We supply teaching and quality-control laboratories and need a clear bench vacuum desiccator: a lidded vessel in which samples dry on a perforated plate above a desiccant, with or without vacuum.
Users open it many times a day and often leave it evacuated overnight.

1. Volume: 10,000 a year.
2. It takes the standard 230 mm desiccator plate and is supplied with one. The plate lifts out to reach the desiccant.
3. The plate carries 3 kg of samples in their dishes. Above it we need 160 mm of clear height over the middle 150 mm, and below it room for 1 litre of desiccant.
4. Samples and desiccant can be seen from outside.
5. It holds a vacuum of 0.95 bar below atmosphere for 24 hours with the pump disconnected, losing no more than 50 mbar.
6. It connects to vacuum hose of 6.35 to 9.53 mm bore. There are two connection points that take the same fittings, and both can be closed with the valve removed.
7. The valve is worked by finger and thumb with no more than 0.3 N·m. It shows at a glance whether it is open, and stays where it is set so that air can be let in slowly.
8. Once vented, the lid lifts with under 10 N. It finds its place when set down 3 mm off centre, and stands flat on its rim on the bench with the valve fitted.
9. No grease on any seal, because it reaches the samples.
10. Closed and without hose, it fits a shelf space 400 mm deep, 320 mm wide and 370 mm high. It weighs no more than 2.2 kg with its plate.
11. It is used at 10 to 35 °C, with water and ethanol vapour only. It is washed in warm water with neutral detergent, wiped with dilute ethanol, and never autoclaved.

The designer's answer:

**A shell that the atmosphere tries to crush**

1. **Load.** The lid seals on a circle of 264 mm, so the atmosphere presses it down with π/4 × 264² × 0.095 MPa = 5.2 kN. That is ample to hold it shut, so there is no clamp, hinge or thread. The reverse also holds: each kPa of vacuum left inside holds the lid with 55 N, so the vessel must be vented fully before opening.

2. **Domed lid on a round bowl.** A flat lid would be simpler. Kept to 10 MPa for a day-long load, a disc of this size needs 14.5 mm of plastic and weighs 1.07 kg, against about 0.57 kg for the dome. The bowl would also have to grow to give back the sample height. Together these take the vessel past 2.2 kg.

3. **Clear polycarbonate (PC) for both shells.** They weigh about 1.4 kg, which is 1.15 litres of material. The same volume of borosilicate glass weighs 2.6 kg before the plate is added. Acrylic is clear and light, but ethanol crazes it under stress.

4. **Walls.** The shells are 4 mm thick. Hoop stress in the bowl is 0.095 × 129 / 4 = 3.1 MPa, so away from the bends buckling governs.
   - The lid's crown has a radius of 180 mm. With a modulus of 2,300 MPa, 1.21·E·(t/R)² gives 1.4 MPa. A quarter of that, allowing for an imperfect shell, is 3.6 times the vacuum.
   - The floor bulges downward at a radius of 215 mm, so that it too works in compression. At 4 mm it would have a margin of only 2.5, so it is 4.5 mm thick and has 3.2.
   - The bowl's wall is held round by the step and the flange, 100 mm apart. There 0.92·E·(t/R)^2.5·R/L gives 0.46 MPa, 4.9 times the vacuum before allowing for an imperfect shell.
   - A foot ring, ribs on the step and six gussets under the flange stiffen the base. Six more gussets stiffen the lid's rim.

**A lid that seals dry and lands by itself**

5. **Ring on an open flange.** A ground flange needs grease. A silicone O-ring of 7 mm cord seals dry. It lies round a raised lip of 129 mm radius, which stretches it by 1.8% and stops the vacuum from drawing it inward. A groove would also hold it, but is harder to wash.

6. **A hard stop.** The lid's load is 6.3 N for each millimetre of ring, far more than a soft ring needs. A ledge in the lid therefore lands on the lip once the ring is squeezed by 1.5 mm, or 21%. The lip's flat top is 0.8 mm wide and bears at most 8 MPa, or about 11 MPa where the lid sits 0.7 mm aside.

7. **Centring.** The lid's collar opens to a radius of 131 mm and the lip's top narrows to 126.8 mm, so they catch a lid up to 4.2 mm off centre.

**Samples above, desiccant below**

8. **Well and step.** The well holds about 1.2 litres: 0.4 in the dished floor and 0.8 above it. Twelve ribs on the step carry the plate, which has 1.2 mm of play a side.

9. **Plate.** It is 1 mm enamelled steel with a 10 mm turned-down edge. Under 3 kg spread evenly it sags about 0.4 mm, neglecting the holes. A 3 mm polypropylene (PP) plate would creep to about 6 mm. An 8 mm porcelain plate weighs about 0.8 kg, twice as much as this one, and would use up the whole mass limit.

**Two ports, one valve**

10. **Side arms.** Both arms have a socket of 11 mm narrowing 1 in 16, and a 15 mm outside. The stopcock's stem wedges inside, or a stretchy cap goes outside. A threaded port would need its own seal. Two caps are supplied, so both arms can be closed with the stopcock out.

11. **Taper plug valve.** A needle valve meters air well but doesn't show whether it is open. Here a PTFE plug with a 1:5 taper and a 4 mm cross bore turns in a PP barrel and seals without grease. A quarter turn leaves about 6 mm of solid plug between its bore and each passage. The handle lies in line with the bore, so it shows the flow.

12. **Steady seating.** PTFE creeps, so a plain nut would slacken. The nut instead squeezes a rubber ring by 0.6 mm, which lets the plug follow up to 0.12 mm of lost diameter, by when the pull has faded to nothing. The pull is about 34 N, an estimate to be tested. A washer keyed to the plug turns with it and keeps the nut from working loose.

13. **Height of the lid's arm.** The valve reaches 19.9 mm below its axis. The arm is 23 mm above the lid's edge, which leaves 3.1 mm over the bench.

14. **Hose barb.** Six crests from 7.5 to 12 mm give two for each hose size, at 1.13 to 1.29 times its bore.

**Making 10,000 a year**

- Base and lid: injection moulded in PC, each with one slide for its arm. Thermoforming would thin the walls and leave the ring's seat inaccurate. The base parts at the flange's edge, off the ring's seat. Its sprue is milled flush with a pad that stands 2 mm off the bench.
- Plate: blanked, pierced, drawn at the edge, trimmed and enamelled. The inner edge radius is three sheet thicknesses.
- Stopcock body: injection moulded in PP, with slides that keep seams off the seat and stem.
- Plug: turned and threaded from PTFE rod, which can't be injection moulded, then milled and cross-drilled.
- Handle (acetal), washer (HDPE) and nut (PP): injection moulded. The nut's thread forms on a core that unscrews.
- Port caps: moulded in thermoplastic elastomer (TPE) and stripped off the core.
- Bought: silicone O-rings 253.4 × 7 and 10 × 3.

**Putting it together**

1. Drop the plug into the barrel. Add washer, small ring and nut from below.
2. Run the nut up until its cup meets the washer, then back it off a quarter turn.
3. Push the handle through the plug's head until it snaps.
4. Ease the large ring over the base's lip, and push a cap onto the base's arm.
5. Lower the plate, set the lid on and push the stopcock in.
6. Evacuate behind a guard and measure the pressure rise.
7. Pack the second cap loose.

**Check against the brief**

1. Volume: met; every process suits 10,000 a year.
2. Standard plate: met, with 1.2 mm of play a side. It lifts out by a finger in its 22 mm centre hole, as the bowl widens upward.
3. Room and load: met. Clear height is 180 mm at the edge of the middle 150 mm, the well holds 1.2 litres, and the plate sags about 0.4 mm with the 3 kg spread evenly, or about 1 mm with it all at the centre.
4. Visibility: met; both shells are clear.
5. Vacuum: the calculated buckling margin is at least 3.2 on the crown and floor. Bending stress at the bends of the shells, creep over 24 hours, leakage, and whether the lid's weight alone starts the seal are to be tested.
6. Connections: met for fit. Only friction holds the stem. Pulling a hose off takes an estimated 45 N and pulling the stem out 55 N, so the user must hold the barrel.
7. Valve: state shown, met. Torque, holding and how slowly it can let air in are to be tested; the taper should take 0.18 N·m and the washer about 0.04. Only friction holds the setting, and there is no end stop.
8. Lid: the weight is 5.6 N, and it stands flat with 3.1 mm to spare when the valve is fitted upright, both met. Sticking of the ring is to be tested. The chamfers catch 4.2 mm, but sliding home from 3 mm on a dry, tacky ring is to be tested and may need a nudge.
9. No grease: met.
10. Space and mass: met, at most 352 mm deep and 290 mm wide however the lid is turned, 331 mm high with the lid resting on the unsqueezed ring, and about 1.8 kg.
11. Environment: the materials suit it, but PC under stress in ethanol vapour is to be tested. Ketones, esters, strong alkali, and aromatic or chlorinated solvents attack PC and must be kept out.

design.py (build123d, millimetres) builds the pieces and their assembly, and ends with product, the parts list, where each made piece names the folder of its shop programs. Its other words: bodies: what moves as one, the first standing still; joins: how the copies of a body hold; joints: a tree, each at 0 in the pose drawn; after: joints that move first; holds_by: the pair that keeps a setting, or hand, or load; loose: taken away before the rest moves; stops: copies that meet at the end of a range; order: each copy with the way it comes from, and how far; show: about six seconds of the product at work; comes_out: pulls right out; beside: lies by the product; carries: the load of its use; yearly: how many are made in a year; spec: the ratings, loads, sizes and flows of such a product; turn: leaves its place by turning; fills: oil, gas, sand, potting or vacuum in a vessel, not drawn.

FILE: design.py
"""Polycarbonate vacuum desiccator, 250 mm: closed and being pumped, so the lid is drawn down on its ring and the stopcock is open."""

from math import cos, radians, sin, tan

from build123d import *


# Both shells
RIM_R, INSIDE_R = 140, 125.5
WALL = 4
DRAFT, LEAD_IN = 1, 0.5
RIB_T, GUSSETS = 2.4, 6

# Base
FLANGE_Z = 168
LIP_Z, LIP_R = 179.5, 129
LIP_LEAD, LIP_LEAD_H = 2, 3.5
BOWL_ANGLE = 5
STEP_Z, STEP_DROP, STEP_T = 67, 9, 2.5
WELL_R, WELL_ANGLE = 102, 3
FLOOR_Z, FLOOR_R, FLOOR_T = 2.5, 215, 4.5  # bears three times the vacuum without buckling
FOOT_R, FOOT_H, FOOT_T = 103.5, 30, 2
GATE_PAD_D, GATE_PAD_Z = 10, 2
RIBS, RIB_Z, RIB_R = 12, 75, 105
BASE_GUSSET_Z = 152
BASE_ARM_Z, BASE_ARM_ANGLE = 147, 53

# O-ring of standard size AS568-449, 50 Shore A, as it lies on the flange: stretched by 1.8% round the lip
CORD, RING_GRIP = 7, 0.6

# Lid, from the edge of its skirt; its ledge lands on the base's lip, in line with both walls, and so limits the squeeze
SQUEEZE, SKIRT_GAP, SKIRT_T = 1.5, 1.5, 2.5
LIP_PLAY, COLLAR_LEAD, SKIRT_FLARE = 0.5, 1.5, 1.5  # with the lip's lead-in they catch a lid that is 4 aside
COLLAR_Z, SHOULDER_Z, COLLAR_T = 11.5, 14, 3.5
DOME_ANGLE, DOME_Z, CROWN_R, KNUCKLE_R = 3, 117.5, 180, 78
KNOB_Z, KNOB_R, KNOB_ANGLE = 159.5, 19.5, 3
KNOB_RIBS, KNOB_RIB_R, KNOB_RIB_Z = 12, 2, 156.5
LID_GUSSET_Z = 17
LID_ARM_Z = 23

# Side arms, both alike: the stopcock's stem goes inside, the cap outside
ARM_END, ARM_D, ARM_L, ARM_BLEND = 148, 15, 24, 1
SOCKET_D, SOCKET_TAPER = 11, 1 / 16

# Plate: standard 230 mm desiccator plate
PLATE_D, PLATE_H, PLATE_EDGE_R = 230, 10, 4
PLATE_T, ENAMEL = 1, 0.2
CENTRE_HOLE_D, HOLE_D = 22, 12
HOLE_RINGS = [(48, 8, 0), (89, 16, 11.25)]  # radius, holes, angle of the first

# Stopcock body, from where its passage crosses the plug's axis
VALVE_X = 166
BARREL_TOP, BARREL_FOOT, BARREL_WALL = 11, -8, 2.5
BORE_D, PIN_DRAFT, FACE_DRAFT = 4, 0.5, 5
SEAT_D, SEAT_TAPER = 13, 1 / 5
STEM_L, STEM_GRIP = 32, 0.015  # a firm push wedges the taper so tight, at whatever depth it meets
STEM_COLLAR_D, STEM_COLLAR_T = 14, 2  # stands 4 clear of the arm, so that the taper always wedges first
NECK_D, NECK_L = 9, 12  # both necks have the barrel's wall, so that the seat shrinks evenly
BARBS = [(12, 9.5), (11, 8.5), (10, 7.5), (9, 7), (8.2, 6.5), (7.5, 6.5)]  # crest and root, two each for hose of 3/8, 5/16 and 1/4 inch bore
BARB_PITCH = 4

# Plug and handle
HEAD_D, HEAD_Z, CHAMFER = 15.5, 25, 0.8
HANDLE_D, HANDLE_L, HANDLE_Z, HANDLE_END_R = 6, 40, 19, 1.2
HANDLE_HOLE_D = 5.9
HANDLE_CORE_D, HANDLE_WEB = 3, 2  # cored from both ends
HANDLE_COLLAR_D, HANDLE_COLLAR_T = 7, 1.5
HANDLE_BARB_D, HANDLE_BARB_L = 6.2, 3  # snaps out behind the head as the collar lands; so low that the PTFE closes on the bar again
PLUG_GRIP = 0.02
PLUG_END_Z = -6.5  # the taper ends inside the barrel, however deep it seats
TAIL_D, TAIL_PITCH, TAIL_FLAT, TAIL_ROOT_R = 10, 1, 4.2, 0.5  # M10 x 1, with a flat for the washer

# Under the barrel a nut squeezes a rubber ring, which draws the plug into its seat; the keyed washer keeps the nut from working loose.
# The nut is run up until its cup meets the washer, and backed off a quarter turn. It stays clear of the bench when the lid stands on its rim.
WASHER_D, WASHER_T, WASHER_PLAY = 21, 2.5, 0.15
SPRING_CORD, SPRING_SQUEEZE = 3, 0.6  # O-ring 10 x 3, silicone of 50 Shore A
NUT_D, NUT_H, NUT_BACK_OFF = 16, 7, 90
CUP_WALL, CUP_FLOOR = 1.5, 2
FLUTES, FLUTE_R, FLUTE_DEPTH = 12, 1.3, 0.7

# Port caps: one closes the unused arm; the other lies by, for when the stopcock is out
CAP_DEPTH, CAP_WALL, CAP_GRIP = 10, 1.6, 0.6  # TPE of 80 Shore A
CAP_BEAD_D, CAP_BEAD_H = 20, 1.5
SPARE_CAP_AT = (150, 60)

LID_Z = FLANGE_Z + SKIRT_GAP
SEAT_Z, LEDGE_Z = CORD - SQUEEZE - SKIRT_GAP, LIP_Z - LID_Z
STEM_ROOT, BARB_END = -NECK_L - STEM_COLLAR_T, NECK_L + BARB_PITCH * len(BARBS)
PLUG_TAPER_Z = (HEAD_D - PLUG_GRIP - SEAT_D) / SEAT_TAPER
WASHER_Z = BARREL_FOOT - WASHER_T
NUT_Z = WASHER_Z - SPRING_CORD + SPRING_SQUEEZE
CUP_DEPTH = WASHER_Z - NUT_Z - TAIL_PITCH * NUT_BACK_OFF / 360
PLUG_TIP_Z, THREAD_END_Z = NUT_Z - NUT_H, WASHER_Z + TAIL_PITCH
UP = (Align.CENTER, Align.CENTER, Align.MIN)


def lean(height, angle=DRAFT):
    return height * tan(radians(angle))


def bowl_r(z):
    return INSIDE_R - lean(LIP_Z - z, BOWL_ANGLE)


def well_r(z):
    return WELL_R - lean(STEP_Z - STEP_DROP - z, WELL_ANGLE)


def dome_r(z):
    return INSIDE_R - lean(z - LEDGE_Z, DOME_ANGLE)


def knob_r(z):
    return KNOB_R + lean(KNOB_Z - z, KNOB_ANGLE)


def socket_r(depth):
    return (SOCKET_D - depth * SOCKET_TAPER) / 2


def stem_r(x):
    return socket_r(ARM_END - VALVE_X - x) + STEM_GRIP / 2


def seat_r(z):
    return (SEAT_D + z * SEAT_TAPER) / 2


def barrel_r(z):
    return seat_r(z) + BARREL_WALL


def plug_r(z):
    return seat_r(z) + PLUG_GRIP / 2


def round_corner(sketch, x, y, radius):
    """Rounds the sketch's corner that lies nearest to (x, y)."""
    fillet(sketch.vertices().sort_by_distance((x, y, 0))[0], radius)


def outline(*corners):
    """A half section to revolve; a third figure at a corner rounds it."""
    with BuildSketch() as section:
        with BuildLine():
            Polyline(*[corner[:2] for corner in corners], close=True)
        make_face()
        for corner in corners:
            if len(corner) == 3:
                round_corner(section, *corner)
    return section.sketch


def side_arm():
    """Along x, with its mouth at the origin."""
    with BuildPart() as arm:
        with BuildSketch():
            add(outline((0, 0), (0, ARM_D / 2, LEAD_IN), (-ARM_L, ARM_D / 2 + lean(ARM_L)), (-ARM_L, 0)))
        revolve(axis=Axis.X)
    return arm.part


def socket():
    """The arm's tapered bore, run on through the wall."""
    depth = ARM_L + WALL
    with BuildPart() as bore:
        with BuildSketch():
            add(outline((0, 0), (0, socket_r(0) + LEAD_IN), (-LEAD_IN, socket_r(LEAD_IN)), (-depth, socket_r(depth)), (-depth, 0)))
        revolve(axis=Axis.X)
    return bore.part


def gusset(root_z, tip_z, tip_r):
    """A drafted web from a flange to the wall."""
    with BuildPart() as web:
        for z, reach in (root_z, RIM_R - 1), (tip_z, tip_r):
            with BuildSketch(Plane.XY.offset(z)), Locations((reach, 0)):
                Rectangle(reach - INSIDE_R + WALL, RIB_T - 2 * lean(abs(z - root_z)), align=(Align.MAX, Align.CENTER))
        loft()
    return web.part


def base_room():
    with BuildPart() as room:
        # Well, step and bowl over the dished floor
        with BuildSketch(Plane.XZ) as section:
            add(outline((0, 0), (well_r(0), 0), (WELL_R, STEP_Z - STEP_DROP, 2 * WALL), (bowl_r(STEP_Z), STEP_Z, WALL),
                        (bowl_r(LIP_Z - LEAD_IN), LIP_Z - LEAD_IN), (INSIDE_R + LEAD_IN, LIP_Z), (0, LIP_Z)))
            with Locations((0, FLOOR_Z + FLOOR_R)):
                Circle(FLOOR_R - FLOOR_T, mode=Mode.INTERSECT)
            round_corner(section, WELL_R, FOOT_H, WALL / 2)
        revolve(axis=Axis.Z)
        # Ribs on the step, which carry the plate
        rib_h = RIB_Z - STEP_Z + 2 * STEP_DROP
        with BuildSketch(Plane.XY.offset(RIB_Z)), PolarLocations(RIB_R, RIBS):
            Rectangle(INSIDE_R - RIB_R, RIB_T - lean(rib_h), align=(Align.MIN, Align.CENTER))
        extrude(amount=-rib_h, taper=-DRAFT, mode=Mode.SUBTRACT)
    return room.part


def make_base():
    under, step = FLANGE_Z - WALL, STEP_Z - STEP_T
    lip_top_r = LIP_R - lean(LIP_Z - FLANGE_Z)
    with BuildPart() as base:
        # Well, step, bowl, flange and lip
        with BuildSketch(Plane.YZ) as section:
            add(outline((0, 0), (well_r(0) + WALL, 0), (WELL_R + WALL, step - STEP_DROP, WALL), (bowl_r(step) + WALL, step, 2 * WALL),
                        (bowl_r(under) + WALL, under, 1.5), (RIM_R, under + lean(RIM_R - LIP_R, 2), 1), (RIM_R, FLANGE_Z, 0.5),
                        (LIP_R, FLANGE_Z, 0.5), (lip_top_r, LIP_Z - LIP_LEAD_H), (lip_top_r - LIP_LEAD, LIP_Z), (0, LIP_Z)))
            # Dished floor and the foot ring round it
            with Locations((0, FLOOR_Z + FLOOR_R)):
                Circle(FLOOR_R, mode=Mode.INTERSECT)
            add(outline((FOOT_R - FOOT_T, 0, 0.8), (FOOT_R, 0, 0.8), (well_r(FOOT_H) + WALL, FOOT_H), (FOOT_R - FOOT_T - lean(FOOT_H), FOOT_H)))
            round_corner(section, FOOT_R - 2 * FOOT_T, FOOT_H - WALL, 1)
        revolve(axis=Axis.Z)
        # Gate pad
        with Locations((0, 0, GATE_PAD_Z)):
            Cylinder(GATE_PAD_D / 2, WALL, align=UP)
        with PolarLocations(0, GUSSETS, 180 / GUSSETS):
            add(gusset(under + 1, BASE_GUSSET_Z, bowl_r(BASE_GUSSET_Z) + WALL - 0.5))
        with Locations((ARM_END, 0, BASE_ARM_Z)):
            add(side_arm())
            fillet(base.edges(Select.NEW), ARM_BLEND)
            add(socket(), mode=Mode.SUBTRACT)
        add(base_room(), mode=Mode.SUBTRACT)
    return base.part


def lid_room():
    collar_r, skirt_r, ceiling = LIP_R + LIP_PLAY, RIM_R - SKIRT_T, KNOB_Z - WALL
    with BuildPart() as room:
        # The flared skirt, the ring's seat, the chamfered collar that centres on the lip, the ledge and the dome
        with BuildSketch(Plane.XZ) as section:
            add(outline((0, 0), (skirt_r + SKIRT_FLARE, 0), (skirt_r, SEAT_Z, 0.5), (collar_r + COLLAR_LEAD, SEAT_Z, 0.5), (collar_r, LEDGE_Z - LIP_LEAD_H),
                        (collar_r - lean(LIP_LEAD_H), LEDGE_Z, 1), (INSIDE_R, LEDGE_Z), (dome_r(DOME_Z), DOME_Z), (0, DOME_Z)))
            with Locations((0, DOME_Z - CROWN_R)):
                Circle(CROWN_R - WALL, mode=Mode.INTERSECT)
            round_corner(section, INSIDE_R, KNUCKLE_R, KNUCKLE_R - WALL)
            # The knob is cored from inside
            add(outline((0, 0), (knob_r(0) - WALL, 0), (knob_r(ceiling) - WALL, ceiling, 1.5), (0, ceiling)))
            round_corner(section, KNOB_R, DOME_Z - WALL, 1.5 * WALL)
        revolve(axis=Axis.Z)
    return room.part


def knob_rib(length):
    with BuildPart() as rib:
        Cone(KNOB_RIB_R + lean(length, DRAFT / 2), KNOB_RIB_R, length, rotation=(0, -KNOB_ANGLE, 0), align=UP)
        fillet(rib.edges().filter_by(GeomType.CIRCLE).sort_by(Axis.Z)[-1], 1.5)
    return rib.part


def make_lid():
    top, collar_r = SEAT_Z + WALL, LIP_R + LIP_PLAY + COLLAR_T
    root = DOME_Z - WALL
    with BuildPart() as lid:
        # Skirt, flange, collar and dome
        with BuildSketch(Plane.XZ) as section:
            add(outline((0, 0), (RIM_R, 0), (RIM_R - lean(top), top - lean(RIM_R - collar_r, DOME_ANGLE), 1.5), (collar_r, top, 1),
                        (collar_r - lean(WALL), COLLAR_Z, 2), (dome_r(SHOULDER_Z) + WALL, SHOULDER_Z, 1), (dome_r(KNOB_Z) + WALL, KNOB_Z), (0, KNOB_Z)))
            with Locations((0, DOME_Z - CROWN_R)):
                Circle(CROWN_R, mode=Mode.INTERSECT)
            round_corner(section, INSIDE_R, KNUCKLE_R, KNUCKLE_R)
            # Knob
            add(outline((0, 0), (knob_r(0), 0), (KNOB_R, KNOB_Z, 2.5), (0, KNOB_Z)))
            round_corner(section, KNOB_R, DOME_Z, 1.5)
        revolve(axis=Axis.Z)
        with Locations((0, 0, root)), PolarLocations(knob_r(root), KNOB_RIBS, 180 / KNOB_RIBS):
            add(knob_rib(KNOB_RIB_Z - root))
        with PolarLocations(0, GUSSETS, 180 / GUSSETS):
            add(gusset(top - 1, LID_GUSSET_Z, dome_r(LID_GUSSET_Z) + WALL - 0.5))
        with Locations((ARM_END, 0, LID_ARM_Z)):
            add(side_arm())
            fillet(lid.edges(Select.NEW), ARM_BLEND)
            add(socket(), mode=Mode.SUBTRACT)
        add(lid_room(), mode=Mode.SUBTRACT)
    return lid.part


def make_o_ring():
    with BuildPart() as ring:
        Torus(LIP_R + (CORD - RING_GRIP) / 2, CORD / 2)
    return ring.part


def plate_form(inset):
    """The plate's outside, or what lies so far within it."""
    with BuildPart() as form:
        Cylinder(PLATE_D / 2 - inset, PLATE_H - inset, align=UP)
        fillet(form.edges().sort_by(Axis.Z)[-1], PLATE_EDGE_R - inset)
    return form.part


def make_plate():
    with BuildPart() as plate:
        add(plate_form(0))
        add(plate_form(PLATE_T), mode=Mode.SUBTRACT)
        Hole(CENTRE_HOLE_D / 2)
        for ring in HOLE_RINGS:
            with PolarLocations(*ring):
                Hole(HOLE_D / 2)
    return plate.part


def plug_seat():
    with BuildPart() as seat, Locations((0, 0, BARREL_FOOT)):
        Cone(seat_r(BARREL_FOOT), seat_r(BARREL_TOP), BARREL_TOP - BARREL_FOOT, align=UP)
    return seat.part


def make_stopcock_body():
    rim_z = BARREL_TOP - lean(BARREL_WALL, FACE_DRAFT)
    teeth = []
    for i, (crest, root) in enumerate(BARBS):
        x = NECK_L + i * BARB_PITCH
        teeth += [(x, crest / 2), (x + BARB_PITCH, root / 2)]
    with BuildPart() as body:
        # Barrel
        with BuildSketch(Plane.XZ):
            add(outline((0, BARREL_FOOT), (barrel_r(BARREL_FOOT), BARREL_FOOT, 1), (barrel_r(rim_z), rim_z, 0.5),
                        (seat_r(BARREL_TOP), BARREL_TOP), (0, BARREL_TOP)))
        revolve(axis=Axis.Z)
        # Stem, collar, necks and hose barb
        with BuildSketch():
            add(outline((-STEM_L, 0), (-STEM_L, stem_r(-STEM_L), LEAD_IN), (STEM_ROOT, stem_r(STEM_ROOT)), (STEM_ROOT, STEM_COLLAR_D / 2),
                        (-NECK_L - lean((STEM_COLLAR_D - NECK_D) / 2, FACE_DRAFT), STEM_COLLAR_D / 2, 0.5), (-NECK_L, NECK_D / 2, 0.5),
                        (NECK_L, NECK_D / 2), *teeth, (BARB_END, 0)))
        revolve(axis=Axis.X)
        fillet(body.edges(Select.NEW), ARM_BLEND)
        # Passage, drafted toward both mouths
        with BuildSketch():
            add(outline((-STEM_L, 0), (-STEM_L, BORE_D / 2 + lean(STEM_L, PIN_DRAFT)), (0, BORE_D / 2),
                        (BARB_END, BORE_D / 2 + lean(BARB_END, PIN_DRAFT)), (BARB_END, 0)))
        revolve(axis=Axis.X, mode=Mode.SUBTRACT)
        add(plug_seat(), mode=Mode.SUBTRACT)
    return body.part


def make_plug():
    with BuildPart() as plug:
        # Threaded tail, taper and head
        with BuildSketch(Plane.XZ):
            add(outline((0, PLUG_TIP_Z), (TAIL_D / 2 - CHAMFER, PLUG_TIP_Z), (TAIL_D / 2, PLUG_TIP_Z + CHAMFER), (TAIL_D / 2, PLUG_END_Z, TAIL_ROOT_R),
                        (plug_r(PLUG_END_Z), PLUG_END_Z), (HEAD_D / 2, PLUG_TAPER_Z),
                        (HEAD_D / 2, HEAD_Z - CHAMFER), (HEAD_D / 2 - CHAMFER, HEAD_Z), (0, HEAD_Z)))
        revolve(axis=Axis.Z)
        # The tail's flat
        with BuildSketch(Plane.YZ):
            add(outline((TAIL_FLAT, PLUG_TIP_Z), (TAIL_D, PLUG_TIP_Z), (TAIL_D, PLUG_END_Z), (TAIL_FLAT, PLUG_END_Z, TAIL_ROOT_R)))
        extrude(amount=TAIL_D, both=True, mode=Mode.SUBTRACT)
        # Cross bore, and the handle's hole in line with it
        for z, d in (0, BORE_D), (HANDLE_Z, HANDLE_HOLE_D):
            with Locations(Plane.YZ.shift_origin((0, 0, z))):
                Hole(d / 2)
    return plug.part


def handle_cores():
    end, web = HANDLE_L / 2, HANDLE_WEB / 2
    with BuildPart() as cores:
        with BuildSketch():
            add(outline((web, 0), (web, HANDLE_CORE_D / 2 - lean(end - web, PIN_DRAFT), 0.5), (end, HANDLE_CORE_D / 2), (end, 0)))
        revolve(axis=Axis.X)
        mirror(about=Plane.YZ)
    return cores.part


def make_handle():
    """Along x; the plug's head lies between its collar and its barb."""
    end, head, r = HANDLE_L / 2, HEAD_D / 2, HANDLE_D / 2
    collar_x = -head - HANDLE_COLLAR_T
    with BuildPart() as handle:
        with BuildSketch():
            add(outline((-end, 0), (-end, r, HANDLE_END_R), (collar_x, r), (collar_x, HANDLE_COLLAR_D / 2), (-head, HANDLE_COLLAR_D / 2), (-head, r),
                        (head, r), (head, HANDLE_BARB_D / 2), (head + HANDLE_BARB_L, r), (end, r, HANDLE_END_R), (end, 0)))
        revolve(axis=Axis.X)
        add(handle_cores(), mode=Mode.SUBTRACT)
    return handle.part


def make_washer():
    with BuildPart() as washer:
        with BuildSketch() as hole:
            Circle(TAIL_D / 2 + WASHER_PLAY)
            split(bisect_by=Plane.ZX.offset(TAIL_FLAT + WASHER_PLAY), keep=Keep.BOTTOM)
        Cone(WASHER_D / 2, WASHER_D / 2 - lean(WASHER_T), WASHER_T, align=UP)
        extrude(hole.sketch, WASHER_T, mode=Mode.SUBTRACT)
    return washer.part


def make_spring_ring():
    with BuildPart() as ring:
        Torus((TAIL_D + SPRING_CORD) / 2, SPRING_CORD / 2)
    return ring.part


def make_nut():
    """The floor of its cup, which bears on the spring ring, lies at z = 0."""
    cup_r = WASHER_D / 2 - CUP_WALL
    with BuildPart() as nut:
        # Fluted hub
        with BuildSketch():
            Circle(NUT_D / 2)
            with PolarLocations(NUT_D / 2 + FLUTE_R - FLUTE_DEPTH, FLUTES):
                Circle(FLUTE_R, mode=Mode.SUBTRACT)
        extrude(amount=-NUT_H, taper=DRAFT)
        # Cup
        with BuildSketch(Plane.XZ):
            add(outline((0, 0), (cup_r - lean(CUP_DEPTH), 0, 0.5), (cup_r, CUP_DEPTH), (WASHER_D / 2, CUP_DEPTH),
                        (WASHER_D / 2 - lean(CUP_DEPTH + CUP_FLOOR), -CUP_FLOOR, 1), (0, -CUP_FLOOR)))
        revolve(axis=Axis.Z)
        CounterSinkHole(TAIL_D / 2, TAIL_D / 2 + LEAD_IN, counter_sink_angle=90)
    return nut.part


def make_port_cap():
    """Its mouth lies at z = 0; it is stretched over a side arm."""
    inner = (ARM_D - CAP_GRIP) / 2
    mouth, top = inner + lean(CAP_DEPTH), CAP_DEPTH + CAP_WALL
    with BuildPart() as cap:
        with BuildSketch(Plane.XZ):
            add(outline((0, CAP_DEPTH), (inner, CAP_DEPTH, 0.5), (mouth, 2 * LEAD_IN), (mouth + LEAD_IN, 0), (CAP_BEAD_D / 2, 0),
                        (CAP_BEAD_D / 2, CAP_BEAD_H, 0.5), (mouth + CAP_WALL, CAP_BEAD_H), (inner + CAP_WALL, top, 1.5), (0, top)))
        revolve(axis=Axis.Z)
    return cap.part


VALVE = Vector(VALVE_X, 0, LID_Z + LID_ARM_Z)
ARM_WAY = Vector(cos(radians(BASE_ARM_ANGLE)), sin(radians(BASE_ARM_ANGLE)), 0)
BASE_PORT = ARM_WAY * ARM_END + (0, 0, BASE_ARM_Z)

if __name__ == "__main__":
    assembly = Compound(children=[
        Rot(Z=BASE_ARM_ANGLE) * make_base(),  # Base-1
        Pos(Z=FLANGE_Z + CORD / 2) * make_o_ring(),  # O-ring-1
        Plane(BASE_PORT - ARM_WAY * CAP_DEPTH, z_dir=ARM_WAY).location * make_port_cap(),  # Port cap-1
        Pos(*SPARE_CAP_AT) * make_port_cap(),  # Port cap-2
        Pos(Z=RIB_Z + ENAMEL) * make_plate(),  # Plate-1
        Pos(Z=LID_Z) * make_lid(),  # Lid-1
        Pos(VALVE) * make_stopcock_body(),  # Stopcock body-1
        Pos(VALVE) * make_plug(),  # Plug-1
        Pos(VALVE) * Pos(Z=HANDLE_Z) * make_handle(),  # Handle-1
        Pos(VALVE) * Pos(Z=WASHER_Z) * make_washer(),  # Washer-1
        Pos(VALVE) * Pos(Z=(WASHER_Z + NUT_Z) / 2) * make_spring_ring(),  # Spring ring-1
        Pos(VALVE) * Pos(Z=NUT_Z) * make_nut(),  # Nut-1
    ])

PLUG_THREAD = {"male": True, "d": TAIL_D, "pitch": TAIL_PITCH, "from": [0, 0, PLUG_TIP_Z], "to": [0, 0, THREAD_END_Z]}
NUT_THREAD = {"male": False, "d": TAIL_D, "pitch": TAIL_PITCH, "from": [0, 0, 0], "to": [0, 0, -NUT_H]}
LID_LIFT, PLATE_LIFT, PULL = 150, 140, 20
STEM_WEDGE = STEM_GRIP / SOCKET_TAPER
VACUUM_BAR = -0.95
LID_N, PLATE_N = 5.6, 3.4
ON_KNOB = {"joint": "lid.slide", "grip": "Lid-1", "at": [0, 0, LID_Z + KNOB_Z - KNOB_R / 2], "hold": "Base-1", "source": "worked"}
ON_PLATE = {"joint": "plate", "grip": "Plate-1", "at": [CENTRE_HOLE_D / 2 + 2, 0, RIB_Z + ENAMEL + PLATE_H - PLATE_T], "hold": "Base-1", "source": "worked"}
ON_CAP = {"joint": "cap", "grip": "Port cap-1", "at": BASE_PORT, "hold": "Base-1", "by": [["Port cap-1", "Base-1"]], "source": "worked"}
ON_BARREL = {"joint": "stopcock.slide", "grip": "Stopcock body-1", "at": VALVE, "hold": "Lid-1", "by": [["Stopcock body-1", "Lid-1"]], "source": "worked"}
ON_HOSE = {"mate": "vacuum hose, 8 bore", "grip": "Stopcock body-1", "at": VALVE + (BARB_END, 0, 0), "hold": "Stopcock body-1",
           "by": ["hose stretched over the crests"], "source": "worked"}
ON_HANDLE = {"joint": "valve", "grip": "Handle-1", "at": VALVE + (0, 0, HANDLE_Z), "hold": "Stopcock body-1",
             "by": [["Plug-1", "Stopcock body-1"]], "source": "worked"}  # finger and thumb turn it about its middle, in N mm

product = {
    "name": "Polycarbonate vacuum desiccator, 250 mm",
    "yearly": 10000,
    "pieces": {
        "Base": {"folder": "base", "material": "PC", "finish": "clear"},
        "Lid": {"folder": "lid", "material": "PC", "finish": "clear"},
        "O-ring": {"bought": "ORING 253.4x7", "material": "silicone", "finish": "#dc4420 plastic"},
        "Plate": {"folder": "plate", "material": "steel DC01", "finish": "#c6e2da enamel"},  # enamelling grade DC01EK, wetted only on its enamel
        "Stopcock body": {"folder": "stopcock_body", "material": "PP", "finish": "white plastic"},
        "Plug": {"folder": "plug", "material": "PTFE", "finish": "white plastic", "threads": [PLUG_THREAD]},
        "Handle": {"folder": "handle", "material": "acetal (POM)", "finish": "black plastic"},
        "Washer": {"folder": "washer", "material": "HDPE", "finish": "white plastic"},
        "Spring ring": {"bought": "ORING 10x3", "material": "silicone"},
        "Nut": {"folder": "nut", "material": "PP", "finish": "white plastic", "threads": [NUT_THREAD]},
        "Port cap": {"folder": "port_cap", "material": "TPE", "finish": "clear"},
    },
    "bodies": {
        "base": ["Base-1", "O-ring-1"],
        "cap": ["Port cap-1"],
        "plate": ["Plate-1"],
        "lid": ["Lid-1"],
        "stopcock": ["Stopcock body-1"],
        "plug": ["Plug-1", "Handle-1", "Washer-1", "Spring ring-1"],
        "nut": ["Nut-1"],
    },
    "joins": [["O-ring-1", "Base-1", "press"], ["Handle-1", "Plug-1", "snap"]],
    "joints": [  # plate and cap also turn on their seats, and the plug draws out once its nut is off
        {"name": "lid", "type": "turn-slide", "on": "base", "moves": "lid", "at": [0, 0, LID_Z], "axis": [0, 0, 1],
         "range": {"slide": [0, LID_LIFT], "turn": [-180, 180]}, "loose": True},
        {"name": "plate", "type": "slide", "on": "base", "moves": "plate", "at": [0, 0, RIB_Z], "axis": [0, 0, 1], "range": [0, PLATE_LIFT], "loose": True,
         "after": {"lid.slide": LID_LIFT}},
        {"name": "cap", "type": "slide", "on": "base", "moves": "cap", "at": BASE_PORT, "axis": ARM_WAY, "range": [0, PULL], "loose": True,
         "holds_by": ["Port cap-1", "Base-1"]},
        {"name": "stopcock", "type": "turn-slide", "on": "lid", "moves": "stopcock", "at": VALVE, "axis": [1, 0, 0],
         "range": {"slide": [0, PULL], "turn": [-180, 180]}, "loose": True, "holds_by": ["Stopcock body-1", "Lid-1"]},
        {"name": "valve", "type": "hinge", "on": "stopcock", "moves": "plug", "at": VALVE, "axis": [0, 0, 1], "holds_by": ["Plug-1", "Stopcock body-1"]},
        {"name": "nut", "type": "screw", "on": "plug", "moves": "nut", "at": VALVE, "axis": [0, 0, 1], "pitch": TAIL_PITCH,
         "range": [-360 * NUT_H / TAIL_PITCH, NUT_BACK_OFF], "comes_out": True, "holds_by": ["Nut-1", "Spring ring-1"]},
    ],
    "stops": [
        {"joint": "lid.slide", "at": 0, "between": ["Lid-1", "Base-1"]},
        {"joint": "plate", "at": 0, "between": ["Plate-1", "Base-1"]},
        {"joint": "nut", "at": NUT_BACK_OFF, "between": ["Nut-1", "Washer-1"]},
    ],
    "order": [
        {"put": ["Base-1"]},
        {"put": ["O-ring-1"], "from": [0, 0, 1], "travel": PULL},
        {"put": ["Port cap-1"], "from": ARM_WAY, "travel": PULL},
        {"put": ["Plate-1"], "from": [0, 0, 1], "travel": PLATE_LIFT},
        {"put": ["Lid-1"], "from": [0, 0, 1], "travel": LID_LIFT},
        {"group": "stopcock", "steps": [
            {"put": ["Stopcock body-1"]},
            {"put": ["Plug-1"], "from": [0, 0, 1], "travel": BARREL_TOP + PULL - PLUG_TIP_Z},
            *[{"put": [copy], "from": [0, 0, -1], "travel": PULL + i * NUT_H / 2} for i, copy in enumerate(["Washer-1", "Spring ring-1", "Nut-1"])],
            {"put": ["Handle-1"], "from": [-1, 0, 0], "travel": HANDLE_L},
        ]},
        {"put": ["@stopcock"], "from": [1, 0, 0], "travel": STEM_L},
        {"put": ["Port cap-2"], "from": [0, 0, 1], "travel": PULL},
    ],
    "beside": ["Port cap-2"],
    "show": [
        {"move": {"lid.slide": LID_LIFT}, "seconds": 1.2},
        {"move": {"plate": PLATE_LIFT}, "seconds": 1},
        {"move": {"plate": 0}, "seconds": 1},
        {"move": {"lid.slide": 0}, "seconds": 1.2},
        {"move": {"valve": 90}, "seconds": 1},
        {"move": {"valve": 0}, "seconds": 1},
    ],
    "carries": [{"on": ["Plate-1"], "newtons": 30}],  # samples in their dishes
    "fills": [{"in": "Base-1", "of": "vacuum", "litres": 6.7}, {"in": "Lid-1", "of": "vacuum", "litres": 4.3}],
    "spec": {
        "size": [None, 280, 329],
        "grams": 1800,
        "mates": [],
        "wetted": ["Base-1", "Lid-1", "O-ring-1", "Plate-1", "Stopcock body-1", "Plug-1", "Port cap-1"],
        "meets": ["water", "ethanol"],
        "range_c": [0, 41],  # for use at room temperature only, never autoclaved
        "bar": VACUUM_BAR,
        "loads": [{"in": "Base-1", "bar": VACUUM_BAR}, {"in": "Lid-1", "bar": VACUUM_BAR}],
        "flows": [{"of": "air", "bar": VACUUM_BAR, "in": [INSIDE_R + WALL, 0, VALVE.Z], "out": VALVE + (BARB_END - 1, 0, 0),
                   "open": {"valve": 0}, "shut": {"valve": 90}, "bore": BORE_D}],
        "acts": [  # the vented lid rests on the unsqueezed ring; only the vacuum draws it the last way down
            {"act": "lift the lid", **ON_KNOB, "from": SQUEEZE, "to": LID_LIFT, "curve": [[SQUEEZE, LID_N], [LID_LIFT, LID_N]]},
            {"act": "lift the plate", **ON_PLATE, "from": 0, "to": PLATE_LIFT, "curve": [[0, PLATE_N], [PLATE_LIFT, PLATE_N]]},
            {"act": "lower the plate", **ON_PLATE, "from": PLATE_LIFT, "to": 0, "curve": [[PLATE_LIFT, -PLATE_N], [0, -PLATE_N]]},
            {"act": "set the lid on", **ON_KNOB, "from": LID_LIFT, "to": SQUEEZE, "curve": [[LID_LIFT, -LID_N], [SQUEEZE, -LID_N]]},
            {"act": "hose on barb", **ON_HOSE, "curve": [[0, 0], [8, 2], [12, 15], [16, 40]]},  # over four crests, of which the last two grip
            {"act": "push the stopcock in", **ON_BARREL, "from": PULL, "to": 0, "curve": [[PULL, 0], [STEM_WEDGE, 0], [0, 70]]},
            {"act": "push the cap on", **ON_CAP, "from": PULL, "to": 0, "curve": [[PULL, 0], [CAP_DEPTH, 0], [8, 10], [0, 50]]},
            {"act": "shut the stopcock", **ON_HANDLE, "from": 0, "to": 90, "curve": [[0, 0], [2, 180], [6, 150], [90, 150]]},
            {"act": "hose off barb", **ON_HOSE, "curve": [[0, 0], [1, 45], [4, 20], [8, 2], [16, 0]]},  # the other hand holds the barrel
            {"act": "open the stopcock to vent", **ON_HANDLE, "from": 90, "to": 0, "curve": [[90, 0], [88, 180], [84, 150], [0, 150]]},
            {"act": "pull the stopcock out", **ON_BARREL, "from": 0, "to": PULL, "curve": [[0, 55], [STEM_WEDGE, 0], [PULL, 0]]},
            {"act": "pull the cap off", **ON_CAP, "from": 0, "to": PULL, "curve": [[0, 40], [8, 8], [CAP_DEPTH, 0], [PULL, 0]]},
        ],
    },
}
